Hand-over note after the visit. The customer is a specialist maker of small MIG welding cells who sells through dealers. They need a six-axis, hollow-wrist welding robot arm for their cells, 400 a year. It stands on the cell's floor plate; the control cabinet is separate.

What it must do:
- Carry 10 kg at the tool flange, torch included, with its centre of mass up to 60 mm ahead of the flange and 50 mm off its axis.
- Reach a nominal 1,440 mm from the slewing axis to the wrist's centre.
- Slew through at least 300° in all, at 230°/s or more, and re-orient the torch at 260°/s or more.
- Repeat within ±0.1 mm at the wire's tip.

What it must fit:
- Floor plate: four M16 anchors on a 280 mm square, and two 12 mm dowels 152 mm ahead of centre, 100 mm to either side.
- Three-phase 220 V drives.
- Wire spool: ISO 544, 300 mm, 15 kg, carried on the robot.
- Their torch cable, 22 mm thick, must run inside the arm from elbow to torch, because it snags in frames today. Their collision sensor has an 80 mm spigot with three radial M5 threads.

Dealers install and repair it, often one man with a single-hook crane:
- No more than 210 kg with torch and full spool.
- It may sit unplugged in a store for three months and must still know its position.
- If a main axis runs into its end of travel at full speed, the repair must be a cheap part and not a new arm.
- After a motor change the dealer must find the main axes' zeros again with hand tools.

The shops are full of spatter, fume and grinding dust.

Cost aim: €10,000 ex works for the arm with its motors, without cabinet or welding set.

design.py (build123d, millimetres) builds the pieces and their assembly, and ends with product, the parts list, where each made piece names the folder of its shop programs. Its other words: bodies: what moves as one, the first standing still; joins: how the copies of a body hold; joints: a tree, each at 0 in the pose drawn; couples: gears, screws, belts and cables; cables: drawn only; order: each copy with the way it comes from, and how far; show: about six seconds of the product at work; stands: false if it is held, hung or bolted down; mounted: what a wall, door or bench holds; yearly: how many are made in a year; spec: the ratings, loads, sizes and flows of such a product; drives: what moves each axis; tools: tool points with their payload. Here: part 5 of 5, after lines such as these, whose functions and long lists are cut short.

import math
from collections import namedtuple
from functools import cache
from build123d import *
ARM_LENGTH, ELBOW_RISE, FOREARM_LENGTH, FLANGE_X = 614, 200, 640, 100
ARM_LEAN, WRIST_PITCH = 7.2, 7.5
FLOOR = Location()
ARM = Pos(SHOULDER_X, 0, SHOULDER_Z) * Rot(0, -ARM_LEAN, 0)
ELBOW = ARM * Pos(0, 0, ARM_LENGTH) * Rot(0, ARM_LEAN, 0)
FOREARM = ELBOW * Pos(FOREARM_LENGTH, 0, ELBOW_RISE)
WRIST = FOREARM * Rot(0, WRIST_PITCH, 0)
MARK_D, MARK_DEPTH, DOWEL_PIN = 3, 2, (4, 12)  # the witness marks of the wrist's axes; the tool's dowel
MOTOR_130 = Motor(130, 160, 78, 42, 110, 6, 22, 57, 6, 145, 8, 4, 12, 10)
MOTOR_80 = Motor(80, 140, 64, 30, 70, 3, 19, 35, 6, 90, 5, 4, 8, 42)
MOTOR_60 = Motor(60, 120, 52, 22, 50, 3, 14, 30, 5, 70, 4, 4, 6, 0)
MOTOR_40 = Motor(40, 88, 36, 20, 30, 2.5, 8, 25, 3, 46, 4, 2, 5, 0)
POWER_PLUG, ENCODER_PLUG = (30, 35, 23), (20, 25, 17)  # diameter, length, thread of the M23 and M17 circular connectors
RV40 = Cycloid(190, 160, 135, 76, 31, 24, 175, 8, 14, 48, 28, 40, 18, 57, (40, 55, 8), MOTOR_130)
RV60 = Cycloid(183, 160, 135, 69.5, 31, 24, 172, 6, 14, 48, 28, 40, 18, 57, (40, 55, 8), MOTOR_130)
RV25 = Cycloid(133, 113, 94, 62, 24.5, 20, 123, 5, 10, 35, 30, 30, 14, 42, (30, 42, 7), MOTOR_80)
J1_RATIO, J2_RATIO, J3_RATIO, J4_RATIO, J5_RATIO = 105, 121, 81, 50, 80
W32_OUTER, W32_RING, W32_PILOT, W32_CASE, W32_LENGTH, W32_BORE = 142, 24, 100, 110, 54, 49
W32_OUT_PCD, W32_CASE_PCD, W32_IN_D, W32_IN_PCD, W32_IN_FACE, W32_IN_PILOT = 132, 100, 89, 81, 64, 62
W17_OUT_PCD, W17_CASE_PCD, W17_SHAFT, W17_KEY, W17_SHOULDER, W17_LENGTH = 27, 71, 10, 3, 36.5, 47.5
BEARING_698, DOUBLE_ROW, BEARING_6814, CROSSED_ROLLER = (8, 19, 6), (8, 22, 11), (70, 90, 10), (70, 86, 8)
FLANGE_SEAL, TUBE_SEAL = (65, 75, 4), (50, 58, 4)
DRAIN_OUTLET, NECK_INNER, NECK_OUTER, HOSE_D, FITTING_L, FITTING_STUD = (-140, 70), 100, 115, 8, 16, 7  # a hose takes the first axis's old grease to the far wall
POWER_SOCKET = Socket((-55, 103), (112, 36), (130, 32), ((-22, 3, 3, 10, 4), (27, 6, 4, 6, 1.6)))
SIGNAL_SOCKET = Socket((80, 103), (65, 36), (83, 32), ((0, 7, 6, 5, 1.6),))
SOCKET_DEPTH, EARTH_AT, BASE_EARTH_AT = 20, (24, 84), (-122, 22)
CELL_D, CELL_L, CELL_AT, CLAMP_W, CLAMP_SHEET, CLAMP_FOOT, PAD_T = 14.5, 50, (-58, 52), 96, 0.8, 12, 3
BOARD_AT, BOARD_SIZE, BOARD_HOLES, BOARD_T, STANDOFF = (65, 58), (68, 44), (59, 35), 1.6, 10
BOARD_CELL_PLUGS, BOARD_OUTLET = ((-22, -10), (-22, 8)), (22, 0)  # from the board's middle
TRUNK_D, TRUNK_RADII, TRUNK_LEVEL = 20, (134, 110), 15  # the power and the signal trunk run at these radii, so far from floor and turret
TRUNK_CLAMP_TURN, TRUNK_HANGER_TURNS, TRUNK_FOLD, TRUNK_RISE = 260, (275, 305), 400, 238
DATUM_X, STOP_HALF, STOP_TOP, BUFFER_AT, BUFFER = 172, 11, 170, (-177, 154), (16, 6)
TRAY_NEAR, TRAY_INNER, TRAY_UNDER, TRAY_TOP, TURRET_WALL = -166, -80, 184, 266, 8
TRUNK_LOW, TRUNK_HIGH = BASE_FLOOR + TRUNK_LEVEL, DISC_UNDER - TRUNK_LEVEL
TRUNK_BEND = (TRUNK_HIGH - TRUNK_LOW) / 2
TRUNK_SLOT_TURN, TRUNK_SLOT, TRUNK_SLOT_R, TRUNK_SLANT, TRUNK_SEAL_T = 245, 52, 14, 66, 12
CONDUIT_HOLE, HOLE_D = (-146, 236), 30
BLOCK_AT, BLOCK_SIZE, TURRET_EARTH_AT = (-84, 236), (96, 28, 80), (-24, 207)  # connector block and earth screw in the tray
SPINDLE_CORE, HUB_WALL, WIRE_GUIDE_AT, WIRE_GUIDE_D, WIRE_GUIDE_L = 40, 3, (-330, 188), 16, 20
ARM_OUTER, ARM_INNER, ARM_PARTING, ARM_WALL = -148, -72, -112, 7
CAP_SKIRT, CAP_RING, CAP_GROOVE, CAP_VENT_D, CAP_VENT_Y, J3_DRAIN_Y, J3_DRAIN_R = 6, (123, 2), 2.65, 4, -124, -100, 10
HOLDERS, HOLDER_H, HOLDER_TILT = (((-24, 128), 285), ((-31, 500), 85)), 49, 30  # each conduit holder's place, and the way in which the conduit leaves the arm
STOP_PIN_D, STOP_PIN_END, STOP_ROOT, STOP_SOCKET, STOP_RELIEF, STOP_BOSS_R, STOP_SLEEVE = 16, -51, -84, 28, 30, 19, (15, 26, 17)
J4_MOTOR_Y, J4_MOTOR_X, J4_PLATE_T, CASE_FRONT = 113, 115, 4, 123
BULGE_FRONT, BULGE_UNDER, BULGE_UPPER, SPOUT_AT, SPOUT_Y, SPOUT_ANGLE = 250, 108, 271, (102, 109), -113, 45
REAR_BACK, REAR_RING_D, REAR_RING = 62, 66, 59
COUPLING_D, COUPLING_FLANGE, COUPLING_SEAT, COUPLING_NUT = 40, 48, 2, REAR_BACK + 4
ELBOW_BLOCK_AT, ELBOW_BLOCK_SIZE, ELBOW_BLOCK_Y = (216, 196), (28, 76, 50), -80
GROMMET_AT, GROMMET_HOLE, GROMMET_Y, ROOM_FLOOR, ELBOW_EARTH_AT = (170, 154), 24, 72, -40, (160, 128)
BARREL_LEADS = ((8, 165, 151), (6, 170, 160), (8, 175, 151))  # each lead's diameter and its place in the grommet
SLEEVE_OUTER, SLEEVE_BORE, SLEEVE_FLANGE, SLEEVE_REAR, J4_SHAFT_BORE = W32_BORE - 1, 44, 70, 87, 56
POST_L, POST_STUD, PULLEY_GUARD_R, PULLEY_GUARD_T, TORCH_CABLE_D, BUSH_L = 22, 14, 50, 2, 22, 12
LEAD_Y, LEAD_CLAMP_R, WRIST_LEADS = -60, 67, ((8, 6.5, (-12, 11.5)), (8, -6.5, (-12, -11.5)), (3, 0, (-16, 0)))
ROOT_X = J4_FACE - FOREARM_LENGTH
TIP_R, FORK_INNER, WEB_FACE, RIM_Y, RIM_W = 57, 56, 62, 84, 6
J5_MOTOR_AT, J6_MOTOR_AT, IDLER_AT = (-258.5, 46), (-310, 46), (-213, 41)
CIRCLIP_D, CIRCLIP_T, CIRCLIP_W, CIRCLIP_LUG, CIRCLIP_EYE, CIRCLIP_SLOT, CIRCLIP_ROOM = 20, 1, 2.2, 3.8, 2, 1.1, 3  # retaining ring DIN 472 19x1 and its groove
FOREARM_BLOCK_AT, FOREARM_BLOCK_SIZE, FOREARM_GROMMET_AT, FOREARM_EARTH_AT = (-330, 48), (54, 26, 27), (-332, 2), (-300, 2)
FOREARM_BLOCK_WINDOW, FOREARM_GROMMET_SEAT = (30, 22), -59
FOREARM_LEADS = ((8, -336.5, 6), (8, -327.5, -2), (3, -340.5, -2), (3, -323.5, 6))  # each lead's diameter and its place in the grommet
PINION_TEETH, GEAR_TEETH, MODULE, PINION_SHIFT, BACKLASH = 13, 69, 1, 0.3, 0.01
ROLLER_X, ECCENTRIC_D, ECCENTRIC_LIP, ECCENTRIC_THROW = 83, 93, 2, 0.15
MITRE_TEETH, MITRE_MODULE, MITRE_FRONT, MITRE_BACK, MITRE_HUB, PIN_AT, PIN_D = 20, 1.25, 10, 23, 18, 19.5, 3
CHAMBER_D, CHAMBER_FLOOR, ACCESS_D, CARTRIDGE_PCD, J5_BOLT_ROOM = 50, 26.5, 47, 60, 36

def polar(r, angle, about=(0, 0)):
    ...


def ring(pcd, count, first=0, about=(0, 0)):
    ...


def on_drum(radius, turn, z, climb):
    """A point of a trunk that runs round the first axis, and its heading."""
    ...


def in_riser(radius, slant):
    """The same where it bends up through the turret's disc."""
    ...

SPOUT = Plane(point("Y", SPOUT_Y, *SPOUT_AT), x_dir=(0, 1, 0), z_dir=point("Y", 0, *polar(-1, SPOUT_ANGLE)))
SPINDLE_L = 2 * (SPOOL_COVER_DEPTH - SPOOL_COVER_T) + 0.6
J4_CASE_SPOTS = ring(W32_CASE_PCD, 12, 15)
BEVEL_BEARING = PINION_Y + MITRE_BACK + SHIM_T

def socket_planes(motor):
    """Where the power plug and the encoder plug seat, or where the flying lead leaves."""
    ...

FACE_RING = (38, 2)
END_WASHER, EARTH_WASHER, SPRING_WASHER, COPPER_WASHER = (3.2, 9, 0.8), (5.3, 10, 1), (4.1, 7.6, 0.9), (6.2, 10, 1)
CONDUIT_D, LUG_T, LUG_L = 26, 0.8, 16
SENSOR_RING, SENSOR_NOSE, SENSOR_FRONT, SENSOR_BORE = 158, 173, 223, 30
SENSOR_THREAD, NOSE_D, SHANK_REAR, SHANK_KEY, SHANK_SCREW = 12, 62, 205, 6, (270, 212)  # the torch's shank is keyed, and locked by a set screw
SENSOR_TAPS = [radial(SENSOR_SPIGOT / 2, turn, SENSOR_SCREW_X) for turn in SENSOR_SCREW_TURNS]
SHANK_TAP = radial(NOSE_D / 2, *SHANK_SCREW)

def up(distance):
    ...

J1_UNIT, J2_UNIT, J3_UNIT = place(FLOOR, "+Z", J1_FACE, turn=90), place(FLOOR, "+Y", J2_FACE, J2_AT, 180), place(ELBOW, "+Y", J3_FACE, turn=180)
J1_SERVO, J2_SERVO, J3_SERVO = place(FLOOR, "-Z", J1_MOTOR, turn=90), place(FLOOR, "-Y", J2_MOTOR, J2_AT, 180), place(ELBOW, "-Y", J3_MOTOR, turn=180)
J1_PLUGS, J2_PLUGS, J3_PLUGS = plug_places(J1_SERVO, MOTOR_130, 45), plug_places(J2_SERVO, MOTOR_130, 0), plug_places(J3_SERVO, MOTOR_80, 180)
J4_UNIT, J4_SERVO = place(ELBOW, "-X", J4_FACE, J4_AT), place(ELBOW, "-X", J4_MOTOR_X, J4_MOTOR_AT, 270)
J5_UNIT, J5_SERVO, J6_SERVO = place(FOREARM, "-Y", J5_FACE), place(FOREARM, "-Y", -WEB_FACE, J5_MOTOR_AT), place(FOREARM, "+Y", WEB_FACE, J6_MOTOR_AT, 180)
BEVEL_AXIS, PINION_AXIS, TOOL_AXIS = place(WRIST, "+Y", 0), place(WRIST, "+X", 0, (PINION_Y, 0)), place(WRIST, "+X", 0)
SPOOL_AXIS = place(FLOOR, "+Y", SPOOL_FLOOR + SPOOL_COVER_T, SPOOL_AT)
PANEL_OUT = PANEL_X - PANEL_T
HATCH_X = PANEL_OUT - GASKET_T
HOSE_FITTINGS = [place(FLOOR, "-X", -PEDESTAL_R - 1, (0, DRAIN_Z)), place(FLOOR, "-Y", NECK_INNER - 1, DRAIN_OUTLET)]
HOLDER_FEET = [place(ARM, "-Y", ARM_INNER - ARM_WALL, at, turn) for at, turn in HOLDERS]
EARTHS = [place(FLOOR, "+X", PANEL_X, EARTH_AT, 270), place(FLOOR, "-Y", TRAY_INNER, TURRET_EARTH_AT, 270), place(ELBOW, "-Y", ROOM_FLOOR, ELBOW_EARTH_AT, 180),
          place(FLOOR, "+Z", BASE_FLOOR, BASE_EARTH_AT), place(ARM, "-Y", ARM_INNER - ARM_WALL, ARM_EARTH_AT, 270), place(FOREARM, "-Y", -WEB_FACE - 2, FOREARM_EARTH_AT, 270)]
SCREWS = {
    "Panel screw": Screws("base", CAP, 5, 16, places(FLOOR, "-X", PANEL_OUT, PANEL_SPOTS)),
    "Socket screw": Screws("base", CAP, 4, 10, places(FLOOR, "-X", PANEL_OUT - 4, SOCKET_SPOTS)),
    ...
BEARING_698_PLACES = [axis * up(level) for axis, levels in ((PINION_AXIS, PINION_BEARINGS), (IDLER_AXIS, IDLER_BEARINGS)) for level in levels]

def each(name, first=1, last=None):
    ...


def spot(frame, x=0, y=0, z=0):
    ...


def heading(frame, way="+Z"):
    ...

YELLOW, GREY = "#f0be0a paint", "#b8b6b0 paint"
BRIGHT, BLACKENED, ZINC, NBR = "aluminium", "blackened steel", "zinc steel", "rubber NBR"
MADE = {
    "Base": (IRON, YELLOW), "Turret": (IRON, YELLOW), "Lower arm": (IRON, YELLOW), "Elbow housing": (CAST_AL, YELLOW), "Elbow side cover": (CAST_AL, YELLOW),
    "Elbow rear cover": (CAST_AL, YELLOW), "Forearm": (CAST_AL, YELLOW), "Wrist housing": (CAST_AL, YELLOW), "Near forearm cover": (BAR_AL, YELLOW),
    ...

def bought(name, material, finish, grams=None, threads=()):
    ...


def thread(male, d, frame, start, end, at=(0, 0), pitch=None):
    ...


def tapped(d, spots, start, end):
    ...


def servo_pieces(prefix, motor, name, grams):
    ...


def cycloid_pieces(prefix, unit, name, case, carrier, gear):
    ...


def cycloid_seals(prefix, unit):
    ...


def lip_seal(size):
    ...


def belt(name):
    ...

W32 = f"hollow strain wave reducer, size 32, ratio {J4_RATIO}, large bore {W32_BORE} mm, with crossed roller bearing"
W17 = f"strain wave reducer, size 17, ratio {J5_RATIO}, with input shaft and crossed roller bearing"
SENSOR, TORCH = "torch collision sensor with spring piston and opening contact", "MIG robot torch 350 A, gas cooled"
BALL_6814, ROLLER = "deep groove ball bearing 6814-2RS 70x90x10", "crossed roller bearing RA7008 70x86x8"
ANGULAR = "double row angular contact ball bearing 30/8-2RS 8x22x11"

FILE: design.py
PAINTED = {"Turret cover screw": YELLOW, "J3 stop screw": YELLOW, "Side cover screw": YELLOW, "Rear cover screw": YELLOW, "J3 case screw": YELLOW, "J2 case screw": YELLOW, "Spindle screw": GREY,
           "Stop lug screw": YELLOW, "J3 drain plug": YELLOW}
PIECES = {
    **{name: {"folder": name.lower().replace(" ", "_"), "material": material, "finish": finish} for name, (material, finish) in MADE.items()},
    **{name: {"bought": f"{row.standard} M{row.m}x{row.length}", "finish": PAINTED.get(name, BLACKENED)} for name, row in SCREWS.items()},
    **servo_pieces("Large", MOTOR_130, "2 kW 6.4 N m 220 V", 8500),
    **servo_pieces("J3", MOTOR_80, "1 kW 3.2 N m 220 V", 3800),
    **servo_pieces("J4", MOTOR_60, "400 W 1.27 N m 220 V", 1900),
    **servo_pieces("Wrist", MOTOR_40, "100 W 0.32 N m 220 V", 700),
    **cycloid_pieces("Large", RV40, f"cycloidal reducer RV-40E, ratio {J1_RATIO}, 412 N m", 3200, 6100, 400), **cycloid_seals("Large", RV40),
    **cycloid_pieces("J2", RV60, f"cycloidal reducer of the RV-60N's size, ratio {J2_RATIO}, 600 N m", 3000, 5900, 400),
    **cycloid_pieces("J3", RV25, f"cycloidal reducer of the RV-25N's size, ratio {J3_RATIO}, 245 N m", 1300, 2500, 150), **cycloid_seals("J3", RV25),
    "Carrier O-ring": {"bought": "ORING {}x{}".format(*FACE_RING)}, "Cap O-ring": {"bought": "ORING {}x{}".format(*CAP_RING)},
    "J4 reducer case": bought(W32, "steel", "steel", 1400, tapped(4, J4_CASE_SPOTS, W32_LENGTH, W32_LENGTH - 12)),
    "J4 reducer output": bought(W32, "steel", "steel", 1200),
    "J4 wave generator": bought(W32, "steel", "steel", 600, tapped(4, ring(W32_IN_PCD, 6), W32_IN_FACE, W32_LENGTH + 1)),
    "J5 reducer case": bought(W17, "steel", "steel", 380),
    "J5 reducer output": bought(W17, "steel", "steel", 200, tapped(5, ring(W17_OUT_PCD, 6, 30), 0, 10)),
    "J5 wave generator": bought(W17, "steel", "steel", 100, tapped(4, [(0, 0)], W17_LENGTH, W17_SHOULDER)),
    "Large bearing inner ring": bought(BALL_6814, "steel", "steel", 50), "Large bearing outer ring": bought(BALL_6814, "steel", "steel", 85),
    "Crossed roller inner ring": bought(ROLLER, "steel", "steel", 40), "Crossed roller outer ring": bought(ROLLER, "steel", "steel", 60),
    "Small bearing inner ring": {"bought": "BEARING 698"}, "Small bearing outer ring": {"bought": "BEARING 698"},
    "Bevel bearing inner ring": bought(ANGULAR, "steel", "steel", 6), "Bevel bearing outer ring": bought(ANGULAR, "steel", "steel", 14),
    "Tube seal": lip_seal(TUBE_SEAL), "Flange seal": lip_seal(FLANGE_SEAL),
    "Sealing cap": bought(f"sealing cap {ACCESS_D}x4 NBR", NBR, "black rubber"),
    "J4 belt": belt("440-5M-9"), "J5 belt": belt("633-3M-6"), "J6 motor belt": belt("318-3M-6"), "J6 wrist belt": belt("585-5M-9"),
    "Mitre gear": bought(f"case-hardened and ground mitre gear of a matched pair, module {MITRE_MODULE}, {MITRE_TEETH} teeth", "steel", "steel"),
    "Retaining ring": {**bought(f"retaining ring for bores DIN 472 {BEARING_698[1]}x{CIRCLIP_T}", "spring steel", BLACKENED), "flexible": True},
    "Cross pin": bought(f"slotted spring pin ISO 8752 {PIN_D}x{MITRE_HUB}", "spring steel", BLACKENED),
    "Spring washer": bought("spring lock washer DIN 127 B M4", "spring steel", BLACKENED), "Sealing washer": bought("sealing ring DIN 7603 A 6x10x1", "copper", "copper"),
    "Drag spring": bought("multi-turn wave spring with flat ends 54x66, free length 9, 10 N/mm", "spring steel", "steel", 18),
    "End washer": bought("large washer ISO 7093 M3", "steel", ZINC), "Standoff": {"bought": f"STANDOFF M3x{STANDOFF}"},
    "Earth lock washer": bought("serrated lock washer DIN 6798 A M5", "steel", ZINC), "Earth lug": bought("ring cable lug M5 for 4 mm2", "copper", "tin copper"),
    "Earth washer": {"bought": "ISO7089 M5"}, "Lead clamp": bought("split strain relief grommet for two leads of 8 mm and one of 3 mm", "rubber EPDM", "black rubber"),
    "Trunk clamp": bought(f"hinged twin conduit clamp for {TRUNK_D} mm", "PA6", "black plastic"),
    "Trunk hanger": bought(f"hinged twin conduit clamp for {TRUNK_D} mm, hanging", "PA6", "black plastic"),
    "Hose fitting": bought(f"straight push-in fitting M8 for {HOSE_D} mm grease line", "brass", "brass", 12, [thread(True, 8, FLOOR, 0, -FITTING_STUD)]),
    "Wire guide": bought("insulating wire inlet M16x1.5 with ceramic trumpet and conduit socket", "PA6-GF30", "#c4c2bc plastic", 8, [thread(True, WIRE_GUIDE_D, FLOOR, -2, -WIRE_GUIDE_L, pitch=1.5)]),
    "Guide nut": bought("lock nut M16x1.5", "PA6-GF30", "#c4c2bc plastic", 2, [thread(False, WIRE_GUIDE_D, FLOOR, 0, 5, pitch=1.5)]),
    "Drum felt": bought("self-adhesive oiled felt strip 6x3", "felt", "grey felt"),
    "Conduit holder": bought(f"swivel holder for {CONDUIT_D} mm conduit, split ring, with M8 stud", "PA6", "black plastic", 45, [thread(True, 8, FLOOR, 0, -ARM_WALL)]),
    "Stop sleeve": bought("polyurethane buffer sleeve {}x{}x{}, 92 Shore A".format(*STOP_SLEEVE), "TPU", "#f0be0a rubber"),
    "Guard post": bought(f"hexagon spacer M4x{POST_L}, male and female, stud {POST_STUD}", "steel", ZINC, 6, [thread(True, 4, FLOOR, 0, -POST_STUD), thread(False, 4, FLOOR, POST_L, POST_L - 10)]),
    "Sleeve bush": bought(f"split dust bush for a {SLEEVE_BORE} mm bore, with lips for a {TORCH_CABLE_D} mm cable and three leads", "rubber EPDM", "black rubber"),
    "Forearm grommet": bought(f"split grommet for four leads in a {GROMMET_HOLE} mm hole", "rubber EPDM", "black rubber"),
    "Pulley washer": bought("large washer ISO 7093 M4", "steel", ZINC), "Adapter washer": {"bought": "ISO7089 M4"}, "Tool dowel": {"bought": "ISO2338 {}x{}".format(*DOWEL_PIN)},
    "Trunk grommet": bought(f"split cable entry grommet {TRUNK_SLOT}x{TRUNK_SLOT} for two conduits of {TRUNK_D} mm", "rubber EPDM", "black rubber"),
    "Conduit grommet": bought(f"split cable bush for a {HOLE_D} mm hole", "rubber EPDM", "black rubber"),
    "Stop buffer": bought("polyurethane buffer {}x{} with M5 stud".format(*BUFFER), "TPU", "#f0be0a rubber", 3, [thread(True, 5, FLOOR, 0, -8)]),
    "Heavy-duty socket": bought("heavy-duty connector 24B, sealed bulkhead housing with modules of 9 contacts 40 A and 24 contacts 16 A, 500 V", "aluminium", "grey paint", 380),
    "Signal socket": bought("heavy-duty connector 10B, sealed screened bulkhead housing with 42 signal contacts", "aluminium", "grey paint", 190),
    "Encoder cell": bought("lithium thionyl chloride cell ER14505 3.6 V with lead and plug", "steel", "#5a2a82 plastic", 19),
    "Cell pad": bought("self-adhesive foam strip 12x3", "foam", "black foam"),
    "Power plug": bought("angled M23 power plug, 6 poles, 30 A", "zinc", "#18181a paint", 110, [thread(False, POWER_PLUG[2], FLOOR, 0, 9, pitch=1)]),
    "Encoder plug": bought("straight M17 signal plug, 8 poles", "zinc", "#18181a paint", 50, [thread(False, ENCODER_PLUG[2], FLOOR, 0, 9, pitch=1)]),
    "Turret connector block": bought("modular connector frame with keyed power and signal plugs, 40 A", "PA6", "dark grey plastic", 220),
    "Elbow connector block": bought("modular connector frame with keyed power and signal plugs, 20 A", "PA6", "dark grey plastic", 110),
    "Forearm connector block": bought("modular connector frame with keyed power and signal plugs, 5 A", "PA6", "dark grey plastic", 30),
    "Grommet": bought(f"split grommet for three leads in a {GROMMET_HOLE} mm hole", "rubber EPDM", "black rubber"),
    "Torch coupling": bought("insulated central torch coupling for wire, gas and 350 A, brass contact in a plastic body", "PA6-GF30", "#f0be0a plastic", 60, [thread(True, COUPLING_D, FLOOR, 13, 3, pitch=1.5)]),
    "Coupling nut": bought("lock nut M40x1.5", "PA6-GF30", "black plastic", 6, [thread(False, COUPLING_D, FLOOR, 0, 5, pitch=1.5)]),
    "Wire spool": {**bought("welding wire 1.2 mm on spool S300, 15 kg", "steel", "copper", 15700), "prop": True},
    "Star knob": bought("star knob 50 mm with M10x20 stud", "PA6", "black plastic", 45, [thread(True, 10, FLOOR, 0, -20)]),
    "Sensor body": bought(SENSOR, "aluminium", "#3a3a3c paint", 750, [thread(False, 5, tap.location, 0, -SENSOR_THREAD) for tap in SENSOR_TAPS]),
    "Sensor ring": bought(SENSOR, "aluminium", "#dcdcdc paint", 250),
    "Sensor nose": bought(SENSOR, "aluminium", "#48484a paint", 400, [thread(False, 5, SHANK_TAP.location, 0, (SENSOR_BORE - NOSE_D) / 2)]),
    "Torch holder": bought(TORCH, "aluminium", "#c6c4c0 paint", 350),
    "Torch neck": bought(TORCH, "stainless steel", "#d4d4d8 paint", 220), "Gas diffuser": bought(TORCH, "brass", "brass", 60),
    "Contact tip": bought(TORCH, "copper", "copper", 15), "Gas nozzle": bought(TORCH, "copper", "#b48a5a paint", 55),
}

def earth(copy):
    return [f"Earth {kind}-{copy}" for kind in ("lock washer", "lug", "washer")]


SMALL_INNER, SMALL_OUTER = each("Small bearing inner ring", 1, 4), each("Small bearing outer ring", 1, 4)
BODIES = {
    "base": ["Base-1", *each("Stop buffer", 1, 2), "Connector plate-1", "Panel gasket-1", "Heavy-duty socket-1", "Signal socket-1", *earth(1), *earth(4), *each("Encoder cell", 1, 2), "Battery clamp-1",
             "Cell pad-1", "Trunk clamp-1", "Drum felt-1", *each("Standoff", 1, 4), "Battery board-1", "Large reducer carrier-1", "Carrier O-ring-1",
             "Battery hatch-1", "Hatch gasket-1", *each("Hose fitting", 1, 2)],
    "turret": ["Turret-1", "J1 motor flange-1", "Turret connector block-1", "Trunk grommet-1", *each("Trunk hanger", 1, 2), "Turret cover-1", "Tray gasket-1", "Tray foam-1",
               "Spool bracket-1", "Spool cover-1", "Spool spindle-1", "Spool hub-1", "Spool lid-1", "Star knob-1", "Wire guide-1", "Guide nut-1", "Stop lug-1",
               *each("Drag felt", 1, 2), "Drag spring-1", *earth(2), "Conduit grommet-2", *each("Sealing washer", 1, 2), "Large reducer case-1", "J2 reducer case-1",
               *[copy for name in ("Large case O-ring", "Large input seal", "Large motor", "Power plug", "Encoder plug") for copy in each(name, 1, 2)]],
    "lower arm": ["Lower arm-1", "Hub cap-1", "Cap O-ring-1", *each("Bolt cap", 1, 2), "J2 reducer carrier-1", "J3 reducer carrier-1", *each("Carrier O-ring", 2, 3),
                  *each("Conduit holder", 1, 2), *each("Stop pin", 1, 3), *each("Stop sleeve", 1, 3), "Sealing washer-4", *earth(5)],
    "elbow": ["Elbow housing-1", "J3 reducer case-1", "J3 case O-ring-1", "J3 input seal-1", "J3 motor-1", "Power plug-3", "Encoder plug-3", "J4 reducer case-1", "J4 bearing plate-1",
              "Large bearing outer ring-1", "J4 motor-1", "J4 motor plate-1", "J4 belt-1", "Elbow connector block-1", "Grommet-1", "Side cover gasket-1", "Elbow side cover-1",
              "Rear cover gasket-1", "Conduit grommet-1", "Elbow rear cover-1", "Torch coupling-1", "Coupling nut-1", "Lead clamp-1", "Sealing washer-3",
              *each("Guard post", 1, 4), "Pulley guard-1", *each("Stop collar", 1, 2), "Pressure ring-1", "J4 retainer-1", *earth(3)],
    "forearm": ["Forearm-1", "J4 reducer output-1", "J4 sleeve-1", "Sleeve bush-1", "Forearm grommet-1", "Forearm connector block-1", *earth(6),
                "J5 reducer case-1", *each("Wrist motor", 1, 2), *each("Wrist motor plate", 1, 2), "J5 belt-1", "J6 motor belt-1", "Retaining ring-1",
                "J6 wrist belt-1", "Idler seat-1", *SMALL_OUTER[2:], *each("Spring washer", 1, 4), "Large bearing outer ring-2", *each("Forearm gasket", 1, 2), "Near forearm cover-1", "Far forearm cover-1"],
    "wrist": ["Wrist housing-1", "J5 reducer output-1", "Sealing cap-1", "Bevel cartridge-1", "Large bearing inner ring-2", *SMALL_OUTER[:2], "Bevel bearing outer ring-1", "Bearing spacer-1", "Tube seal-1",
              "Pinion retainer-1", "Eccentric ring-1", "Crossed roller outer ring-1", "Wrist cap gasket-1", "Wrist cap-1", "Flange seal-1"],
    "flange": ["Tool flange-1", "Flange liner-1", "Crossed roller inner ring-1", "Clamp ring-1", "Flange gear-1", "Tool dowel-1", "Torch adapter-1", *each("Adapter washer", 1, 6),
               "Sensor body-1", "Sensor ring-1", "Sensor nose-1", "Torch holder-1", "Torch neck-1", "Gas diffuser-1", "Contact tip-1", "Gas nozzle-1"],
    "J1 rotor": ["Large motor shaft-1", "Large input gear-1"],
    "J2 rotor": ["Large motor shaft-2", "J2 input gear-1"],
    "J3 rotor": ["J3 motor shaft-1", "J3 input gear-1"],
    "J4 input": ["J4 wave generator-1", "J4 shaft-1", "Large bearing inner ring-1", "J4 pulley-1"],
    "J4 rotor": ["J4 motor shaft-1", "J4 motor pulley-1"],
    "J5 input": ["J5 wave generator-1", "J5 pulley-1", "Pulley washer-1"],
    "J5 rotor": ["Wrist motor shaft-1", "J5 motor pulley-1"],
    "J6 pinion": ["Pinion shaft-1", *SMALL_INNER[:2], "Mitre gear-1", "Cross pin-1", "Distance sleeve-1"],
    "J6 bevel": ["Bevel shaft-1", "Bevel bearing inner ring-1", "Mitre gear-2", "Cross pin-2", *each("Shim", 1, 3), "J6 pulley-1", "End washer-1"],
    "J6 idler": ["Idler pulley-1", "Idler shaft-1", *SMALL_INNER[2:], "Idler sleeve-1", "End washer-2"],
    "J6 rotor": ["Wrist motor shaft-2", "J6 motor pulley-1"],
    "spool": ["Wire spool-1"],
}
for job, row in SCREWS.items():
    BODIES[row.body] += each(job)

PRESSED = [
    *[(standoff, "Connector plate-1") for standoff in each("Standoff", 1, 4)],
    ("Large input seal-1", "J1 motor flange-1"), ("Large input seal-2", "Turret-1"), ("J3 input seal-1", "Elbow housing-1"),
    ("Cap O-ring-1", "Hub cap-1"), ("Cap O-ring-1", "Lower arm-1"), ("Bolt cap-1", "Lower arm-1"), ("Bolt cap-2", "Lower arm-1"),
    ("Grommet-1", "Elbow housing-1"), ("Conduit grommet-1", "Elbow side cover-1"), ("Conduit grommet-2", "Turret-1"), ("Trunk grommet-1", "Turret-1"),
    ("Forearm grommet-1", "Forearm-1"), ("J4 sleeve-1", "Forearm-1"), ("Sleeve bush-1", "J4 sleeve-1"), ("Tool dowel-1", "Tool flange-1"), ("Spool hub-1", "Spool spindle-1"),
    *[(pin, "Lower arm-1") for pin in each("Stop pin", 1, 3)], *zip(each("Stop sleeve", 1, 3), each("Stop pin", 1, 3)),
    ("Large bearing outer ring-1", "J4 bearing plate-1"), ("Idler shaft-1", "Idler pulley-1"), *[(inner, "Idler shaft-1") for inner in SMALL_INNER[2:]],
    ("Bevel bearing outer ring-1", "Bevel cartridge-1"), *[(outer, "Idler seat-1") for outer in SMALL_OUTER[2:]],
    ("Large bearing inner ring-2", "Bevel cartridge-1"), *[(inner, "Pinion shaft-1") for inner in SMALL_INNER[:2]],
    ("Sealing cap-1", "Wrist housing-1"), ("Tube seal-1", "Wrist housing-1"), ("Flange seal-1", "Wrist cap-1"),
    ("Cross pin-1", "Pinion shaft-1"), ("Cross pin-2", "Bevel shaft-1"), ("Cross pin-1", "Mitre gear-1"), ("Cross pin-2", "Mitre gear-2"),
]
# These foams and felts are self-adhesive; the pulley, which its end screw holds, is bedded in retaining compound.
STUCK = [("Cell pad-1", "Battery clamp-1"), ("Tray foam-1", "Turret cover-1"), ("Drum felt-1", "Base-1"),
         ("Drag felt-2", "Drag spring-1"), ("J6 pulley-1", "Bevel shaft-1")]


def hinge(name, on, moves, frame, way, span=None, **more):
    return {"name": name, "type": "hinge", "on": on, "moves": moves, "at": spot(frame), "axis": heading(frame, way), **({"range": list(span)} if span else {}), **more}


def shaft(name, on, frame, way="+Z"):
    return hinge(name, on, name, frame, way)


def reduced(rotor, joint, ratio, first, second):
    return {"follows": rotor, "drive": joint, "ratio": ratio, "between": [first, second], "unit": True}


def belted(follower, driver, first, second, band):
    return {"follows": follower, "drive": driver, "between": [first, second], "belt": band}


def drive(joint, motor, copy, rated, peak, speed, **more):
    return {"joint": joint, "by": [f"{motor} motor-{copy}", f"{motor} motor shaft-{copy}"], "rated": rated, "peak": peak, "speed": speed, "brake": True, **more}


# ---------------------------------------------------------------- order of assembly
def put(names, frame, way, travel):
    return {"put": [names] if isinstance(names, str) else list(names), "from": heading(frame, way), "travel": travel}


def fasten(*jobs):
    """One step for each job and each direction in which its screws are driven."""
    steps = {}
    for job in jobs:
        for copy, at in zip(each(job), SCREWS[job].places):
            steps.setdefault((job, *heading(at)), put([], at, "+Z", SCREWS[job].length + 2))["put"].append(copy)
    return list(steps.values())


def group(name, first, *steps):
    return {"group": name, "steps": [{"put": [first] if isinstance(first, str) else list(first)}, *steps]}


def laid(name):
    """An endless belt is slipped over its pulleys and tensioned by sliding the motor or the seat; it is listed as wound"""
    return {"put": [name], "in_place": "wound"}


def bearing(size, copy):
    return [f"{size} inner ring-{copy}", f"{size} outer ring-{copy}"]


def cycloid_steps(axis, reducer, size, copy, unit):
    """The reducer with its O-rings, and the motor with its input gear, each built on the bench."""
    return [
        group(f"{axis} reducer", [f"{reducer} reducer case-1", f"{reducer} reducer carrier-1"],
              put(f"{size} case O-ring-{copy}", unit, "+Z", 25), put(f"Carrier O-ring-{axis[1]}", unit, "-Z", 5)),
        group(f"{axis} motor", [f"{size} motor-{copy}", f"{size} motor shaft-{copy}"], put(f"{reducer} input gear-1", unit, "-Z", 60), *fasten(f"{axis} gear screw")),
    ]


def plug_steps(axis, plugs):
    return [put(f"{kind} plug-{axis}", at, "+Z", 12) for kind, at in zip(("Power", "Encoder"), plugs)]


def earth_steps(copy, travel=5):
    return [put(name, EARTHS[copy - 1], "+Z", travel) for name in earth(copy)]


def belt_motor(axis, prefix, copy, plate, servo):
    washers = [put(each("Spring washer", 2 * copy - 1, 2 * copy), servo, "-Z", 5)] * (prefix == "Wrist")
    return group(f"{axis} motor", [f"{prefix} motor-{copy}", f"{prefix} motor shaft-{copy}"], put(plate, servo, "+Z", 35), *washers, *fasten(f"{axis} motor screw"),
                 put(f"{axis} motor pulley-1", servo, "+Z", 30), *fasten(f"{axis} set screw"))


ORDER = [
    *cycloid_steps("J1", "Large", "Large", 1, J1_UNIT), *cycloid_steps("J2", "J2", "Large", 2, J2_UNIT), *cycloid_steps("J3", "J3", "J3", 1, J3_UNIT),
    belt_motor("J4", "J4", 1, "J4 motor plate-1", J4_SERVO), belt_motor("J5", "Wrist", 1, "Wrist motor plate-1", J5_SERVO), belt_motor("J6", "Wrist", 2, "Wrist motor plate-2", J6_SERVO),
    group("clamp", "Battery clamp-1", put("Cell pad-1", FLOOR, "-X", 20)),
    group("hatch", "Battery hatch-1", put(each("Encoder cell", 1, 2), FLOOR, "+X", 20), put("@clamp", FLOOR, "+X", 20), *fasten("Battery clamp screw")),
    group("panel", "Connector plate-1", put(each("Standoff", 1, 4), FLOOR, "-X", 12), put("Battery board-1", FLOOR, "+X", 10), *fasten("Board screw"),
          put(["Heavy-duty socket-1", "Signal socket-1"], FLOOR, "-X", 25), *earth_steps(1), *fasten("Socket screw", "Earth screw")),
    group("turret", "Turret-1", put("Trunk grommet-1", FLOOR, "-Z", 30), put("J1 motor flange-1", FLOOR, "-Z", 30), put("Large input seal-1", FLOOR, "+Z", 240), put("@J1 reducer", FLOOR, "-Z", 30), *fasten("J1 case screw"),
          put("Large input seal-2", FLOOR, "+Y", 60), put("@J2 reducer", FLOOR, "-Y", 40), *fasten("J2 case screw"), put(each("Trunk hanger", 1, 2), FLOOR, "-Z", 10), *fasten("Trunk hanger screw"),
          put("Stop lug-1", FLOOR, "+X", 25), *fasten("Stop lug screw")),
    group("pinion", "Pinion shaft-1", put(bearing("Small bearing", 2), WRIST, "-X", 60), put("Bearing spacer-1", WRIST, "-X", 55), put(bearing("Small bearing", 1), WRIST, "-X", 25),
          put("Distance sleeve-1", WRIST, "-X", 20)),
    group("bevel shaft", "Bevel shaft-1", put("Mitre gear-2", WRIST, "-Y", 20), put("Cross pin-2", WRIST, "+X", 20), put("Shim-1", WRIST, "+Y", 25)),
    group("cartridge", "Bevel cartridge-1", put(bearing("Large bearing", 2), WRIST, "-Y", 20), put(bearing("Bevel bearing", 1), WRIST, "-Y", 30), put("@bevel shaft", WRIST, "-Y", 40),
          put("Shim-2", WRIST, "+Y", 12), put("Shim-3", WRIST, "+Y", 12)),
    group("idler shaft", "Idler pulley-1", put("Idler shaft-1", FOREARM, "-Y", 22)),
    group("idler", "Idler seat-1", put(bearing("Small bearing", 4), FOREARM, "-Y", 30), put("@idler shaft", FOREARM, "+Y", 30), put("Idler sleeve-1", FOREARM, "-Y", 25),
          put(bearing("Small bearing", 3), FOREARM, "-Y", 12), put("Retaining ring-1", FOREARM, "-Y", 6), put("End washer-2", FOREARM, "-Y", 5), *fasten("Idler end screw")),
    group("flange", "Tool flange-1", put(bearing("Crossed roller", 1), WRIST, "-X", 40), put("Clamp ring-1", WRIST, "-X", 30), put("Flange gear-1", WRIST, "-X", 30), *fasten("Flange gear screw"),
          put("Tool dowel-1", WRIST, "+X", 8)),
    group("sleeve", "J4 sleeve-1", put("Sleeve bush-1", FOREARM, "+X", 15)),
    group("forearm", "Forearm-1", put("@sleeve", FOREARM, "-X", 10), put(["J4 reducer output-1", "J4 reducer case-1", "J4 wave generator-1"], FOREARM, "-X", 190), *fasten("J4 output screw"),
          put("Wrist housing-1", WRIST, "+X", 110), put(["J5 reducer case-1", "J5 reducer output-1", "J5 wave generator-1"], FOREARM, "-Y", 55), *fasten("J5 case screw", "J5 output screw"),
          put("@pinion", WRIST, "+X", 85), put("Pinion retainer-1", WRIST, "+X", 25), *fasten("Retainer screw"),
          {"put": ["Mitre gear-1"], "path": [spot(Rot(0, WRIST_PITCH, 0), -14), [0, 65, 0]]}, put("Cross pin-1", WRIST, "+Y", 55),
          {"put": ["Sealing cap-1"], "path": [[0, -10, 0], spot(Rot(0, WRIST_PITCH, 0), z=100)]},
          put("@cartridge", WRIST, "+Y", 40), *fasten("Cartridge screw"),
          put("J6 pulley-1", WRIST, "+Y", 12), put("End washer-1", WRIST, "+Y", 8), *fasten("Bevel end screw"),
          put("Tube seal-1", WRIST, "+X", 30), put("Eccentric ring-1", WRIST, "+X", 10), put("@flange", WRIST, "+X", 40), put("Wrist cap gasket-1", WRIST, "+X", 22),
          put("Wrist cap-1", WRIST, "+X", 20), *fasten("Wrist cap screw", "Wrist grease plug"), put("Flange seal-1", WRIST, "+X", 14),
          put("J5 pulley-1", FOREARM, "-Y", 20), put("Pulley washer-1", FOREARM, "-Y", 8), *fasten("J5 end screw"),
          put("Forearm grommet-1", FOREARM, "-Y", 15), *earth_steps(6, 25), *fasten("Forearm earth screw"),
          put("@J5 motor", FOREARM, "-Y", 140), *fasten("J5 plate screw"), laid("J5 belt-1"),
          put("@idler", FOREARM, "+Y", 55), *fasten("Idler seat screw"), put("@J6 motor", FOREARM, "+Y", 140), *fasten("J6 plate screw"), laid("J6 motor belt-1"), laid("J6 wrist belt-1"),
          # Each motor's lead goes in ahead of it and out at the block's window; both are plugged into the block outside the forearm.
          put("Forearm connector block-1", FOREARM, "-Y", 60), *fasten("Forearm block screw")),
    group("elbow", "Elbow housing-1", put("J3 input seal-1", ELBOW, "+Y", 70), put("@J3 reducer", ELBOW, "-Y", 70), *fasten("J3 case screw"),
          put(each("Stop collar", 1, 2), ELBOW, "-Y", 10), *fasten("J3 stop screw"),
          put("@J3 motor", ELBOW, "+Y", 130), put("Sealing washer-3", ELBOW, "+Y", 5), *fasten("J3 motor screw", "J3 grease plug"), put("Grommet-1", ELBOW, "+Y", 15),
          put("@forearm", ELBOW, "+X", 190), put("Pressure ring-1", ELBOW, "-X", 125), *fasten("J4 case screw"), put("J4 shaft-1", ELBOW, "-X", 125), *fasten("J4 shaft screw"),
          group("bearing plate", "J4 bearing plate-1", put("Lead clamp-1", ELBOW, "+X", 15)), put("@bearing plate", ELBOW, "-X", 40), put(each("Guard post", 1, 4), ELBOW, "-X", POST_STUD + 2),
          put(bearing("Large bearing", 1), ELBOW, "-X", 38), put("J4 retainer-1", ELBOW, "-X", 30), *fasten("J4 retainer screw"), put("J4 pulley-1", ELBOW, "-X", 28), *fasten("J4 pulley screw"),
          put("@J4 motor", ELBOW, "-X", 175), *fasten("J4 plate screw"), laid("J4 belt-1"), put("Pulley guard-1", ELBOW, "-X", 8), *fasten("Guard screw"),
          put("Elbow connector block-1", ELBOW, "-Y", 10), *earth_steps(3), *fasten("Elbow block screw", "Elbow earth screw")),
    group("side cover", "Elbow side cover-1", put("Conduit grommet-1", ELBOW * SPOUT.location, "+Z", 30)),
    group("rear cover", "Elbow rear cover-1", put("Torch coupling-1", ELBOW, "-X", 15), put("Coupling nut-1", ELBOW, "+X", 25)),
    group("hub cap", "Hub cap-1", put("Cap O-ring-1", ARM, "+Y", 8)), group("drag", "Drag spring-1", put("Drag felt-2", FLOOR, "-Y", 5)),
    group("torch", ["Torch holder-1", "Torch neck-1", "Gas diffuser-1", "Contact tip-1", "Gas nozzle-1"]),
    group("turret cover", "Turret cover-1", put("Tray foam-1", FLOOR, "-Z", 5)),
    group("spindle", "Spool spindle-1", put("Spool hub-1", FLOOR, "+Y", 125)),
    group("bracket", "Spool bracket-1", put("Wire guide-1", FLOOR, "+Z", 25), put("Guide nut-1", FLOOR, "-Z", 16)),
    group("lower arm", "Lower arm-1", put(each("Stop pin", 1, 3), ARM, "+Y", 43), put(each("Stop sleeve", 1, 3), ARM, "+Y", 20),
          *earth_steps(5, 75), *fasten("Arm earth screw"), put(each("Conduit holder", 1, 2), ARM, "-Y", 80)),

    {"put": ["Base-1"]}, put("Stop buffer-1", FLOOR, "-Y", 10), put("Stop buffer-2", FLOOR, "+Y", 10), put("Trunk clamp-1", FLOOR, "+Z", 160), *fasten("Trunk clamp screw"),
    *earth_steps(4), *fasten("Base earth screw"), put("Drum felt-1", FLOOR, "+Z", 10),
    *[put(fitting, at, "+Z", FITTING_STUD + 2) for fitting, at in zip(each("Hose fitting", 1, 2), HOSE_FITTINGS)],
    put("@turret", FLOOR, "+Z", 120), put("Sealing washer-1", FLOOR, "+Z", 5), *fasten("J1 carrier screw", "J1 drain plug", "J1 grease plug"),
    {"put": ["@J1 motor"], "path": [[0, 0, 85], [-12, 0, 0], [0, 0, 300]]}, *fasten("J1 motor screw"), put("@J2 motor", FLOOR, "+Y", 130),
    put("Sealing washer-2", FLOOR, "+Y", 5), *fasten("J2 motor screw", "J2 grease plug"),
    put("Turret connector block-1", FLOOR, "-Y", 95), *earth_steps(2), *fasten("Turret block screw", "Turret earth screw"), put("Conduit grommet-2", FLOOR, "+X", 32),
    put("@lower arm", ARM, "-Y", 60), *fasten("J2 carrier screw"), put("Sealing washer-4", ARM, "-Y", 20), *fasten("J2 drain plug"), put("@hub cap", ARM, "-Y", 12),
    put("@elbow", ELBOW, "+Y", 45), *fasten("J3 carrier screw", "J3 drain plug"), put(each("Bolt cap", 1, 2), ARM, "-Y", 10),
    *plug_steps(1, J1_PLUGS), *plug_steps(2, J2_PLUGS), *plug_steps(3, J3_PLUGS), put("Panel gasket-1", FLOOR, "-X", 45), put("@panel", FLOOR, "-X", 60), *fasten("Panel screw"),
    put("Hatch gasket-1", FLOOR, "-X", 40), put("@hatch", FLOOR, "-X", 60), *fasten("Hatch screw"),
    put("Tray gasket-1", FLOOR, "-Y", 10), put("@turret cover", FLOOR, "-Y", 100), *fasten("Turret cover screw"),
    put("Side cover gasket-1", ELBOW, "-Y", 50), put("@side cover", ELBOW, "-Y", 50), *fasten("Side cover screw"),
    put("Rear cover gasket-1", ELBOW, "-X", 10), put("@rear cover", ELBOW, "-X", 10), *fasten("Rear cover screw"),
    put("Forearm gasket-1", FOREARM, "-Y", 10), put("Near forearm cover-1", FOREARM, "-Y", 10), *fasten("Near cover screw"),
    put("Forearm gasket-2", FOREARM, "+Y", 10), put("Far forearm cover-1", FOREARM, "+Y", 10), *fasten("Far cover screw"),
    put("@bracket", FLOOR, "+Y", 20), *fasten("Bracket screw"), put("Spool cover-1", FLOOR, "+Y", 90), put("@spindle", FLOOR, "+Y", 65), *fasten("Spindle screw"),
    put("Drag felt-1", FLOOR, "+Y", 115), put("Wire spool-1", FLOOR, "+Y", 115), put("@drag", FLOOR, "+Y", 10),
    put("Spool lid-1", FLOOR, "+Y", 65), put("Star knob-1", FLOOR, "+Y", 22),
    put("Flange liner-1", WRIST, "+X", 48), put("Torch adapter-1", WRIST, "+X", 10), put(each("Adapter washer", 1, 6), WRIST, "+X", 20), *fasten("Adapter screw"),
    put(["Sensor body-1", "Sensor ring-1", "Sensor nose-1"], WRIST, "+X", 16), *fasten("Sensor screw"), put("@torch", WRIST, "+X", 20), *fasten("Torch set screw"),
]

# ---------------------------------------------------------------- harness
FRAMES = {"base": FLOOR, "turret": FLOOR, "lower arm": ARM, "elbow": ELBOW, "forearm": FOREARM, "wrist": WRIST, "flange": WRIST}


def course(*legs):
    """Each leg is a body and corners in its frame; the course rounds every corner as widely as its neighbours allow."""
    corners = [(body, (FRAMES[body] * Pos(corner)).position) for body, *points in legs for corner in points]
    runs = [b - a for (_, a), (_, b) in zip(corners, corners[1:])]
    bent = [False, *[come.get_angle(go) > 0.1 for come, go in zip(runs, runs[1:])], False]
    shares = [run.length / (2 if start and end else 1) for run, start, end in zip(runs, bent, bent[1:])]
    rooms = [min(come, go) * turns for come, go, turns in zip(shares, shares[1:], bent[1:])]
    through = [(*corners[0], runs[0])]
    for (body, corner), come, go, room in zip(corners[1:], runs, runs[1:], rooms):
        through += [(body, corner - come.normalized() * room, come), (body, corner + go.normalized() * room, go)]
    return [*through, (*corners[-1], runs[-1])]


def along(d, through, finish="black rubber"):
    kept = [through[0]] + [b for a, b in zip(through, through[1:]) if (b[1] - a[1]).length > 1]
    return {"d": d, "finish": finish, "through": [[body, [round(c, 2) for c in at], [round(c, 4) for c in way.normalized()]] for body, at, way in kept]}


def cable(d, *legs, finish="black rubber"):
    return along(d, course(*legs), finish)


def earth_wire(body, copy, straight, *corners, onward=()):
    """It leaves its lug straight."""
    lug = FRAMES[body].inverse() * EARTHS[copy - 1]
    return cable(4, (body, *[spot(lug, -LUG_L - run, 0, LUG_AXIS) for run in (0, straight)], *corners), *onward, finish="green plastic")


def from_plug(frame, plug, size, straight):
    """Where the lead leaves a plug, and a point further on."""
    d, length, _ = size
    ends = [(d / 2 + 4 + run, 0, length - 12) if size is POWER_PLUG else (0, 0, length + run) for run in (0, straight)]
    return [spot(frame.inverse() * plug, *end) for end in ends]


def rolling_loop(radius, service_loop):
    """From its socket in a slack loop to the clamp on the base's floor, round the first reducer, up in a fold that rolls, and back through the turret's two hangers to its block."""
    def in_fold(climb):
        ahead, z = polar(TRUNK_BEND, climb - 90, (0, TRUNK_LOW + TRUNK_BEND))
        return on_drum(radius, TRUNK_FOLD + math.degrees(ahead / radius), z, climb)

    clamp, onward = on_drum(radius, TRUNK_CLAMP_TURN, TRUNK_LOW, 0)
    top, upward = in_riser(radius, 90)
    return along(TRUNK_D, [
        *course(("base", *service_loop, clamp - onward * 24, clamp)), *[("base", *on_drum(radius, turn, TRUNK_LOW, 0)) for turn in range(TRUNK_CLAMP_TURN, TRUNK_FOLD, 30)],
        *[("base", *in_fold(climb)) for climb in (0, 45)], *[("turret", *in_fold(climb)) for climb in (135, 180)],
        *[("turret", *on_drum(radius, turn, TRUNK_HIGH, 180)) for turn in reversed(range(TRUNK_HANGER_TURNS[0], TRUNK_FOLD - 15, 30))],
        *[("turret", *in_riser(radius, slant)) for slant in (0, 30, TRUNK_SLANT, 90)], ("turret", Vector(top.X, top.Y, BLOCK_AT[1] - BLOCK_SIZE[1] / 2), upward)], "spring steel")

def in_holder(k, *runs):
    """Points on the axis of a conduit holder's ring, counted outward."""
    return [spot(ARM.inverse() * HOLDER_FEET[k], x, 0, z) for x, z in (polar(run, HOLDER_TILT, (0, HOLDER_H)) for run in runs)]


def motor_lead(d, plug, size, straight, corners, lane):
    """From a plug on the turret, behind the first motor, to its place on the back of the turret's block."""
    x, z = BLOCK_AT[0] + lane[0], BLOCK_AT[1] + lane[1]
    return cable(d, ("turret", *from_plug(FLOOR, plug, size, straight), *corners, (x, 0, z), (x, TRAY_INNER, z)))


BLOCK_X, BLOCK_Z, ELBOW_BLOCK_X = *BLOCK_AT, ELBOW_BLOCK_AT[0] - ELBOW_BLOCK_SIZE[0] / 2
BLOCK_FRONT, BLOCK_ROW = BLOCK_X + BLOCK_SIZE[0] / 2 - 12, ELBOW_BLOCK_Y - 12
CAP_Y, FOREARM_ROW, FOREARM_BLOCK_Z = MOTOR_40.body + MOTOR_40.cap / 2 - WEB_FACE, -WEB_FACE - 23, FOREARM_BLOCK_AT[1] - FOREARM_BLOCK_SIZE[1] / 2
BOARD_X, SOCKET_REAR, LUG_AXIS = PANEL_OUT + STANDOFF + BOARD_T + 7, PANEL_OUT + SOCKET_DEPTH, EARTH_WASHER[2] + 2.75
CELL_1, CELL_2, BACKUP = [(BOARD_AT[0] + u, BOARD_AT[1] + v) for u, v in (*BOARD_CELL_PLUGS, BOARD_OUTLET)]
CELL_X = HATCH_X + CELL_D / 2
# Slack: the connector plate comes out 100 with all its leads on, and the hatch 80. Each wrist motor's lead is threaded out of the forearm block's
# window ahead of its motor, and is plugged with the block held 60 off its seat; the leads from the elbow are plugged under the block once it is screwed down.
POWER_LOOP = [(SOCKET_REAR, -95, POWER_SOCKET.at[1]), (-205, -82, 109), (-186, 25, 131), (-93, 31, 71), (-92, -77, 47), (-81, -100, 40)]
SIGNAL_LOOP = [(SOCKET_REAR, 95, SIGNAL_SOCKET.at[1]), (-187, 97, 79), (-173, 54, 27), (-201, -13, 25), (-166, -69, 33), (-76, -74, 24)]
EARTH_LOOP = [(-194, 68, 16), (-228, -39, 33), (-212, -50, 68), (-205, -13, 71)]
CELL_LOOPS = [[(-198, 18, 81), (-201, 1, 27), (-205, 50, 27)], [(-209, -115, 77), (-213, -55, 86), (-230, -3, 54)]]
J5_LOOP = [(-200, 34, 41), (-206, -37, 70), (-302, 22, 71), (-333, -1, 74), (-332, -42, 58), (-329, -WEB_FACE, 52)]
J6_LOOP = [(-348, -31, 46), (-347, 5, 27), (-340, 53, 29), (-340, 50, 75), (-347, -8, 69), (-341, -35, 49), (-338, -WEB_FACE, 41)]


def barrel_lead(d, x, z, start, y, end):
    """From a motor in at the grommet, along the barrel's floor under the fourth axis's shaft, and through the window to the elbow's block."""
    return cable(d, ("elbow", *start, (x, y, z), (x, 36, z), (end[0], 0, 139), (end[0], -46 if d > 6 else -56, end[1]), (end[0], BLOCK_ROW, end[1]), (ELBOW_BLOCK_X, BLOCK_ROW, end[1])))


def to_forearm_block(x, z, lane):
    """Straight through the forearm's grommet, and in one bend up to a plug under the block."""
    out, upward, mouth = Vector(0, -1, 0), Vector(0, 0, 1), FOREARM_GROMMET_SEAT - 2
    points = (((x, mouth + 12, z), out), ((x, mouth, z), out), ((lane, FOREARM_ROW, z + mouth - FOREARM_ROW), upward), ((lane, FOREARM_ROW, FOREARM_BLOCK_Z), upward))
    return [("forearm", (FOREARM * Pos(at)).position, way) for at, way in points]


def wrist_lead(lead, passage, lane):
    """From the elbow's block through its clamp, round the pulley's guard, through the fourth axis, and by the forearm's grommet to its lane of the block."""
    d, z, in_sleeve = lead
    way = ((ELBOW_BLOCK_X, BLOCK_ROW, z + 8), (170, BLOCK_ROW, z + 8), (146, LEAD_Y, z), (72.5, LEAD_Y, z), (72.5, *in_sleeve), (125, *in_sleeve))
    through_axis = course(("elbow", *[(u, y, v + ELBOW_RISE) for u, y, v in way]), ("forearm", (ROOT_X - 6, *in_sleeve), (ROOT_X + 6, *in_sleeve)))
    return along(d, through_axis + to_forearm_block(*passage[1:], lane))


def sensor_lead(d, x, z):
    """From the forearm's block back through the grommet, and beside the torch cable to the collision sensor."""
    inward = [(body, at, -way) for body, at, way in reversed(to_forearm_block(x, z, FOREARM_LANES[3]))]
    return along(d, inward + course(("forearm", (x, FOREARM_GROMMET_SEAT + 10, z), (x, -15, z), (-260, -15, 0), (-120, -15, -10)), ("flange", (60, -15, 0), (130, -13, 0), (SENSOR_RING - 12, -19, 0))))


FOREARM_LANES, MOTOR_LEAD_D = (-336.5, -327.5, -343.5, -320), 7
CONDUIT_RISE = [("lower arm", (-50, -108, 400), *in_holder(1, -42, -12, 12, 46)),
                ("elbow", (-14, -154, -10), (52, -148, 57), (84, SPOUT_Y, 91), (SPOUT_AT[0], SPOUT_Y, SPOUT_AT[1]), (130, SPOUT_Y, 137), (173, SPOUT_Y, 180), (ELBOW_BLOCK_X, SPOUT_Y, 186))]
CABLES = [
    *[rolling_loop(radius, loop) for radius, loop in zip(TRUNK_RADII, (POWER_LOOP, SIGNAL_LOOP))],
    *[cable(3, ("base", *[(CELL_X, CELL_AT[0] + side * (CELL_L + run), CELL_AT[1]) for run in (1, 12)], *loop, (BOARD_X + 14, *plug), (BOARD_X, *plug)), finish="red plastic")
      for side, loop, plug in zip((1, -1), CELL_LOOPS, (CELL_1, CELL_2))],
    cable(3, ("base", (BOARD_X, *BACKUP), (BOARD_X + 18, *BACKUP), (BOARD_X + 18, BOARD_AT[0], 92), (SOCKET_REAR, BOARD_AT[0], 92)), finish="red plastic"),
    earth_wire("base", 1, 14, (-207, 11, 113), (-209, -15, 114), (SOCKET_REAR, -14, 114)),
    earth_wire("base", 4, 16, *EARTH_LOOP, (SOCKET_REAR, -10, 92)),
    earth_wire("turret", 2, 15, (TURRET_EARTH_AT[0], -112, BLOCK_Z + 2), (BLOCK_FRONT, -112, BLOCK_Z + 2)),
    motor_lead(12, J1_PLUGS[0], POWER_PLUG, 22, [(-92, 58, 250)], (-7, 4)),
    motor_lead(6, J1_PLUGS[1], ENCODER_PLUG, 40, [(-50, 92, 322), (-70, 62, 282)], (13, -6)),
    motor_lead(12, J2_PLUGS[0], POWER_PLUG, 44, [(84, 110, 340), (60, 140, 268), (-10, 124, 258), (-34, 79, 243), (-104, 66, 224)], (-21, -4)),
    motor_lead(6, J2_PLUGS[1], ENCODER_PLUG, 24, [(84, 180, 340), (50, 156, 288), (-24, 132, 298), (-80, 70, 290)], (6, -6)),
    cable(CONDUIT_D, ("turret", (BLOCK_FRONT, *CONDUIT_HOLE), (40, *CONDUIT_HOLE), (96, *CONDUIT_HOLE), (274, -176, 258)),
          ("lower arm", (26, -176, 0), *in_holder(0, 54, 12, -12, -42), (-50, -108, 240)), *CONDUIT_RISE),
    earth_wire("lower arm", 5, 40, (-56, -92, 220), (-50, -108, 270), onward=CONDUIT_RISE),  # it joins the conduit, and runs on inside it
    earth_wire("elbow", 3, 34, (210, -105, ELBOW_EARTH_AT[1]), (210, -105, 170)),
    earth_wire("forearm", 6, 8, (FOREARM_EARTH_AT[0], -78, FOREARM_BLOCK_AT[1]), (FOREARM_BLOCK_AT[0] + 15, -78, FOREARM_BLOCK_AT[1])),
    barrel_lead(*BARREL_LEADS[0], [*from_plug(ELBOW, J3_PLUGS[0], POWER_PLUG, 66), (56, 199, 10)], 176, (162, 187)),
    barrel_lead(*BARREL_LEADS[1], [*from_plug(ELBOW, J3_PLUGS[1], ENCODER_PLUG, 20), (-87, 184, 18), (40, 186, 34), (128, 172, 152)], 156, (171, 179.5)),
    barrel_lead(*BARREL_LEADS[2], [spot(ELBOW.inverse() * J4_SERVO * socket_planes(MOTOR_60)[1].location, z=run) for run in (0, 24)], J4_MOTOR_Y, (179, 173)),
    *[wrist_lead(*lead) for lead in zip(WRIST_LEADS, FOREARM_LEADS, FOREARM_LANES)],
    cable(MOTOR_LEAD_D, ("forearm", (J5_MOTOR_AT[0] + 20, CAP_Y, J5_MOTOR_AT[1]), *J5_LOOP)),
    cable(MOTOR_LEAD_D, ("forearm", (J6_MOTOR_AT[0] - 20, -CAP_Y, J6_MOTOR_AT[1]), *J6_LOOP)),
    sensor_lead(*FOREARM_LEADS[3]),
    cable(TORCH_CABLE_D, ("elbow", (REAR_RING + 13, 0, ELBOW_RISE), (120, 0, ELBOW_RISE)), ("forearm", (ROOT_X + 20, 0, 0), (-260, 0, 0), (-120, 0, -10)), ("flange", (60, 0, 0), (SHANK_REAR, 0, 0))),
    along(HOSE_D, [("base", Vector(spot(at, z=FITTING_L)), Vector(heading(at, way))) for at, way in zip(HOSE_FITTINGS, ("+Z", "-Z"))], "white plastic"),  # the grease line
]

product = {
    "name": "Six-axis hollow-wrist arc welding robot",
    "yearly": 400,
    "pieces": PIECES,
    "bodies": BODIES,
    "joins": [*[[a, b, "press"] for a, b in PRESSED], *[[a, b, "glue"] for a, b in STUCK]],
    "joints": [
        # The ranges are the controller's, which brakes ahead of them. The buffered stops of the first three axes meet beyond them; a harder blow bends a lug or pin.
        # The two stop bosses on the elbow give the third axis 80 degrees down and 135 up.
        hinge("J1", "base", "turret", J1_UNIT, "+Z", (-170, 170)),
        hinge("J2", "turret", "lower arm", J2_UNIT, "+Z", (ARM_LEAN - 90, ARM_LEAN + 155)),
        hinge("J3", "lower arm", "elbow", J3_UNIT, "+Z", (-135 - ARM_LEAN, 80 - ARM_LEAN)),
        hinge("J4", "elbow", "forearm", J4_UNIT, "-Z", (-150, 150)),
        hinge("J5", "forearm", "wrist", FOREARM, "+Y", (-105 - WRIST_PITCH, 130 - WRIST_PITCH)),
        hinge("J6", "wrist", "flange", TOOL_AXIS * up(ROLLER_X), "+Z", (-220, 220)),
        shaft("J1 rotor", "turret", J1_SERVO, "-Z"), shaft("J2 rotor", "turret", J2_SERVO, "-Z"), shaft("J3 rotor", "elbow", J3_SERVO, "-Z"),
        shaft("J4 input", "elbow", J4_UNIT, "-Z"), shaft("J4 rotor", "elbow", J4_SERVO, "-Z"),
        shaft("J5 input", "forearm", J5_UNIT, "-Z"), shaft("J5 rotor", "forearm", J5_SERVO, "-Z"),
        shaft("J6 pinion", "wrist", BEARING_698_PLACES[1]), shaft("J6 bevel", "wrist", BEVEL_AXIS * up(BEVEL_BEARING)),
        shaft("J6 idler", "forearm", BEARING_698_PLACES[3]), shaft("J6 rotor", "forearm", J6_SERVO),
        hinge("spool", "turret", "spool", SPOOL_AXIS * up(SPINDLE_L / 2), "+Z", holds_by=["Drag felt-1", "Wire spool-1"]),
    ],
    "couples": [
        reduced("J1 rotor", "J1", -J1_RATIO, "Large input gear-1", "Large reducer carrier-1"),
        reduced("J2 rotor", "J2", J2_RATIO, "J2 input gear-1", "J2 reducer carrier-1"),
        reduced("J3 rotor", "J3", -J3_RATIO, "J3 input gear-1", "J3 reducer carrier-1"),
        reduced("J4 input", "J4", -J4_RATIO, "J4 wave generator-1", "J4 reducer output-1"),
        belted("J4 rotor", "J4 input", "J4 motor pulley-1", "J4 pulley-1", "J4 belt-1"),
        reduced("J5 input", "J5", -J5_RATIO, "J5 wave generator-1", "J5 reducer output-1"),
        belted("J5 rotor", "J5 input", "J5 motor pulley-1", "J5 pulley-1", "J5 belt-1"),
        {"follows": "J6 pinion", "drive": "J6", "ratio": -GEAR_TEETH / PINION_TEETH, "between": ["Pinion shaft-1", "Flange gear-1"]},
        {"follows": "J6 bevel", "drive": "J6 pinion", "ratio": -1, "between": ["Mitre gear-2", "Mitre gear-1"]},
        belted("J6 idler", "J6 bevel", "Idler pulley-1", "J6 pulley-1", "J6 wrist belt-1"),
        belted("J6 rotor", "J6 idler", "J6 motor pulley-1", "Idler pulley-1", "J6 motor belt-1"),
    ],
    # Rated: the lesser of the motor's torque through the gearing, less its losses, and the reducer's own rating (the cycloidal ones' at 15 rpm).
    # Peak: the least of the motor's peak, what the reducer bears in starting and stopping, and what the belts bear; the drives are limited to it.
    # The second axis's is lower still, so that its stop pin stays straight when the drive and gravity push on it.
    "drives": [
        drive("J1", "Large", 1, 412, 1029, 259), drive("J2", "Large", 2, 570, 1000, 160), drive("J3", "J3", 1, 200, 600, 296),
        drive("J4", "J4", 1, 45, 135, 294), drive("J5", "Wrist", 1, 24, 56, 294), drive("J6", "Wrist", 2, 11, 22, 427, **{"with": "J5"}),
    ],
    "tools": [{"on": "Tool flange-1", "at": spot(TOOL_AXIS, z=FLANGE_X), "payload_kg": 10}],
    # Supply: the cabinet's six servo drives (three-phase 220 V, 5 kVA) and its 24 V 4 A brake rail reach the base's power socket, its encoder inputs the signal socket;
    # its two-channel stop circuit takes the torque off the drives and lets the brakes fall. Two 3.6 V 2.4 Ah cells feed the encoders' memory
    # through the battery board (0.3 mA), each behind a 50 mA fuse and a diode. The cabinet holds the fuses of the drives and of the brake rail.
    # Earth: the screws on the connector plate and in the base, turret, lower arm, elbow and forearm bite into bare metal and are
    # wired to the power socket's earth pin, and so is each motor's frame.
    # Each trunk is drawn as its sheath, a steel spring guide of 20 outside and 17.6 inside, which carries the upper run and keeps the fold at 60 radius.
    # Power trunk: 31 loose, greased thin-wall 600 V cores for the phases, brakes and earth of all axes, 14 across at 60% fill.
    # Signal trunk: six screened 5 mm encoder lines (5 V, battery) round the collision contact's, 15 across. Outside the guides the lines have a 6 mm jacket.
    # Both are clamped on the base's floor and under the turret, and end at the turret's block.
    # J1, J2: drives 1 and 2, 10 A rated, 30 A peak, brake 0.8 A: 40 A contacts; 12 mm power lead (2.5 mm2) and 6 mm encoder lead from the turret's block.
    # The 26 mm conduit takes the rest, as loose cores, to the elbow's block. It is held at both windows of the lower arm, and hangs free over each hub.
    # J3: drive 3, 5 A rated, 15 A peak, brake 0.5 A: 40 A contacts, and 20 A in the elbow; 8 mm power lead (1.5 mm2) and 6 mm encoder lead.
    # J4: drive 4, 2.8 A rated, 8.4 A peak, brake 0.3 A: 16 A contacts; 8 mm hybrid lead (0.5 mm2).
    # J5, J6: drives 5 and 6, 1 A rated, 3 A peak, brake 0.25 A: 8 mm screened torsion hybrids (0.34 mm2) through the hollow fourth axis to the forearm's block,
    # into which each motor's own 7 mm lead plugs.
    # Torch: the 22 mm cable carries 350 A, wire and gas from the coupling behind the elbow; a 3 mm lead beside it takes the collision
    # contact (24 V, 10 mA) to the forearm's block, and on to the cabinet's stop input. The feeder that goes on the elbow's pads, its wire
    # conduit from the spool's bracket, its gas hose and its welding lead come with the welding set and are left off
    "cables": CABLES,
    "order": ORDER,
    "show": [
        {"move": {"J1": -35, "J2": 38, "J3": -8, "J4": 20, "J5": 30, "J6": -30}, "seconds": 1.3},
        {"move": {"J1": 0, "J2": 26, "J3": 10, "J4": 0, "J5": 24, "J6": 0, "spool": 40}, "seconds": 1.2, "steady": True},
        {"move": {"J1": 35, "J2": 38, "J3": -8, "J4": -20, "J5": 30, "J6": 30, "spool": 80}, "seconds": 1.2, "steady": True},
        {"move": {"J1": 60, "J2": 5, "J3": -25, "J4": -80, "J5": 70, "J6": 200}, "seconds": 1.2},
        {"move": {"J1": 0, "J2": 0, "J3": 0, "J4": 0, "J5": 0, "J6": 0}, "seconds": 1.3},
    ],
    "stands": False,
    "mounted": ["Base-1"],
    "spec": {"grams": 184000, "volts": 220},
}
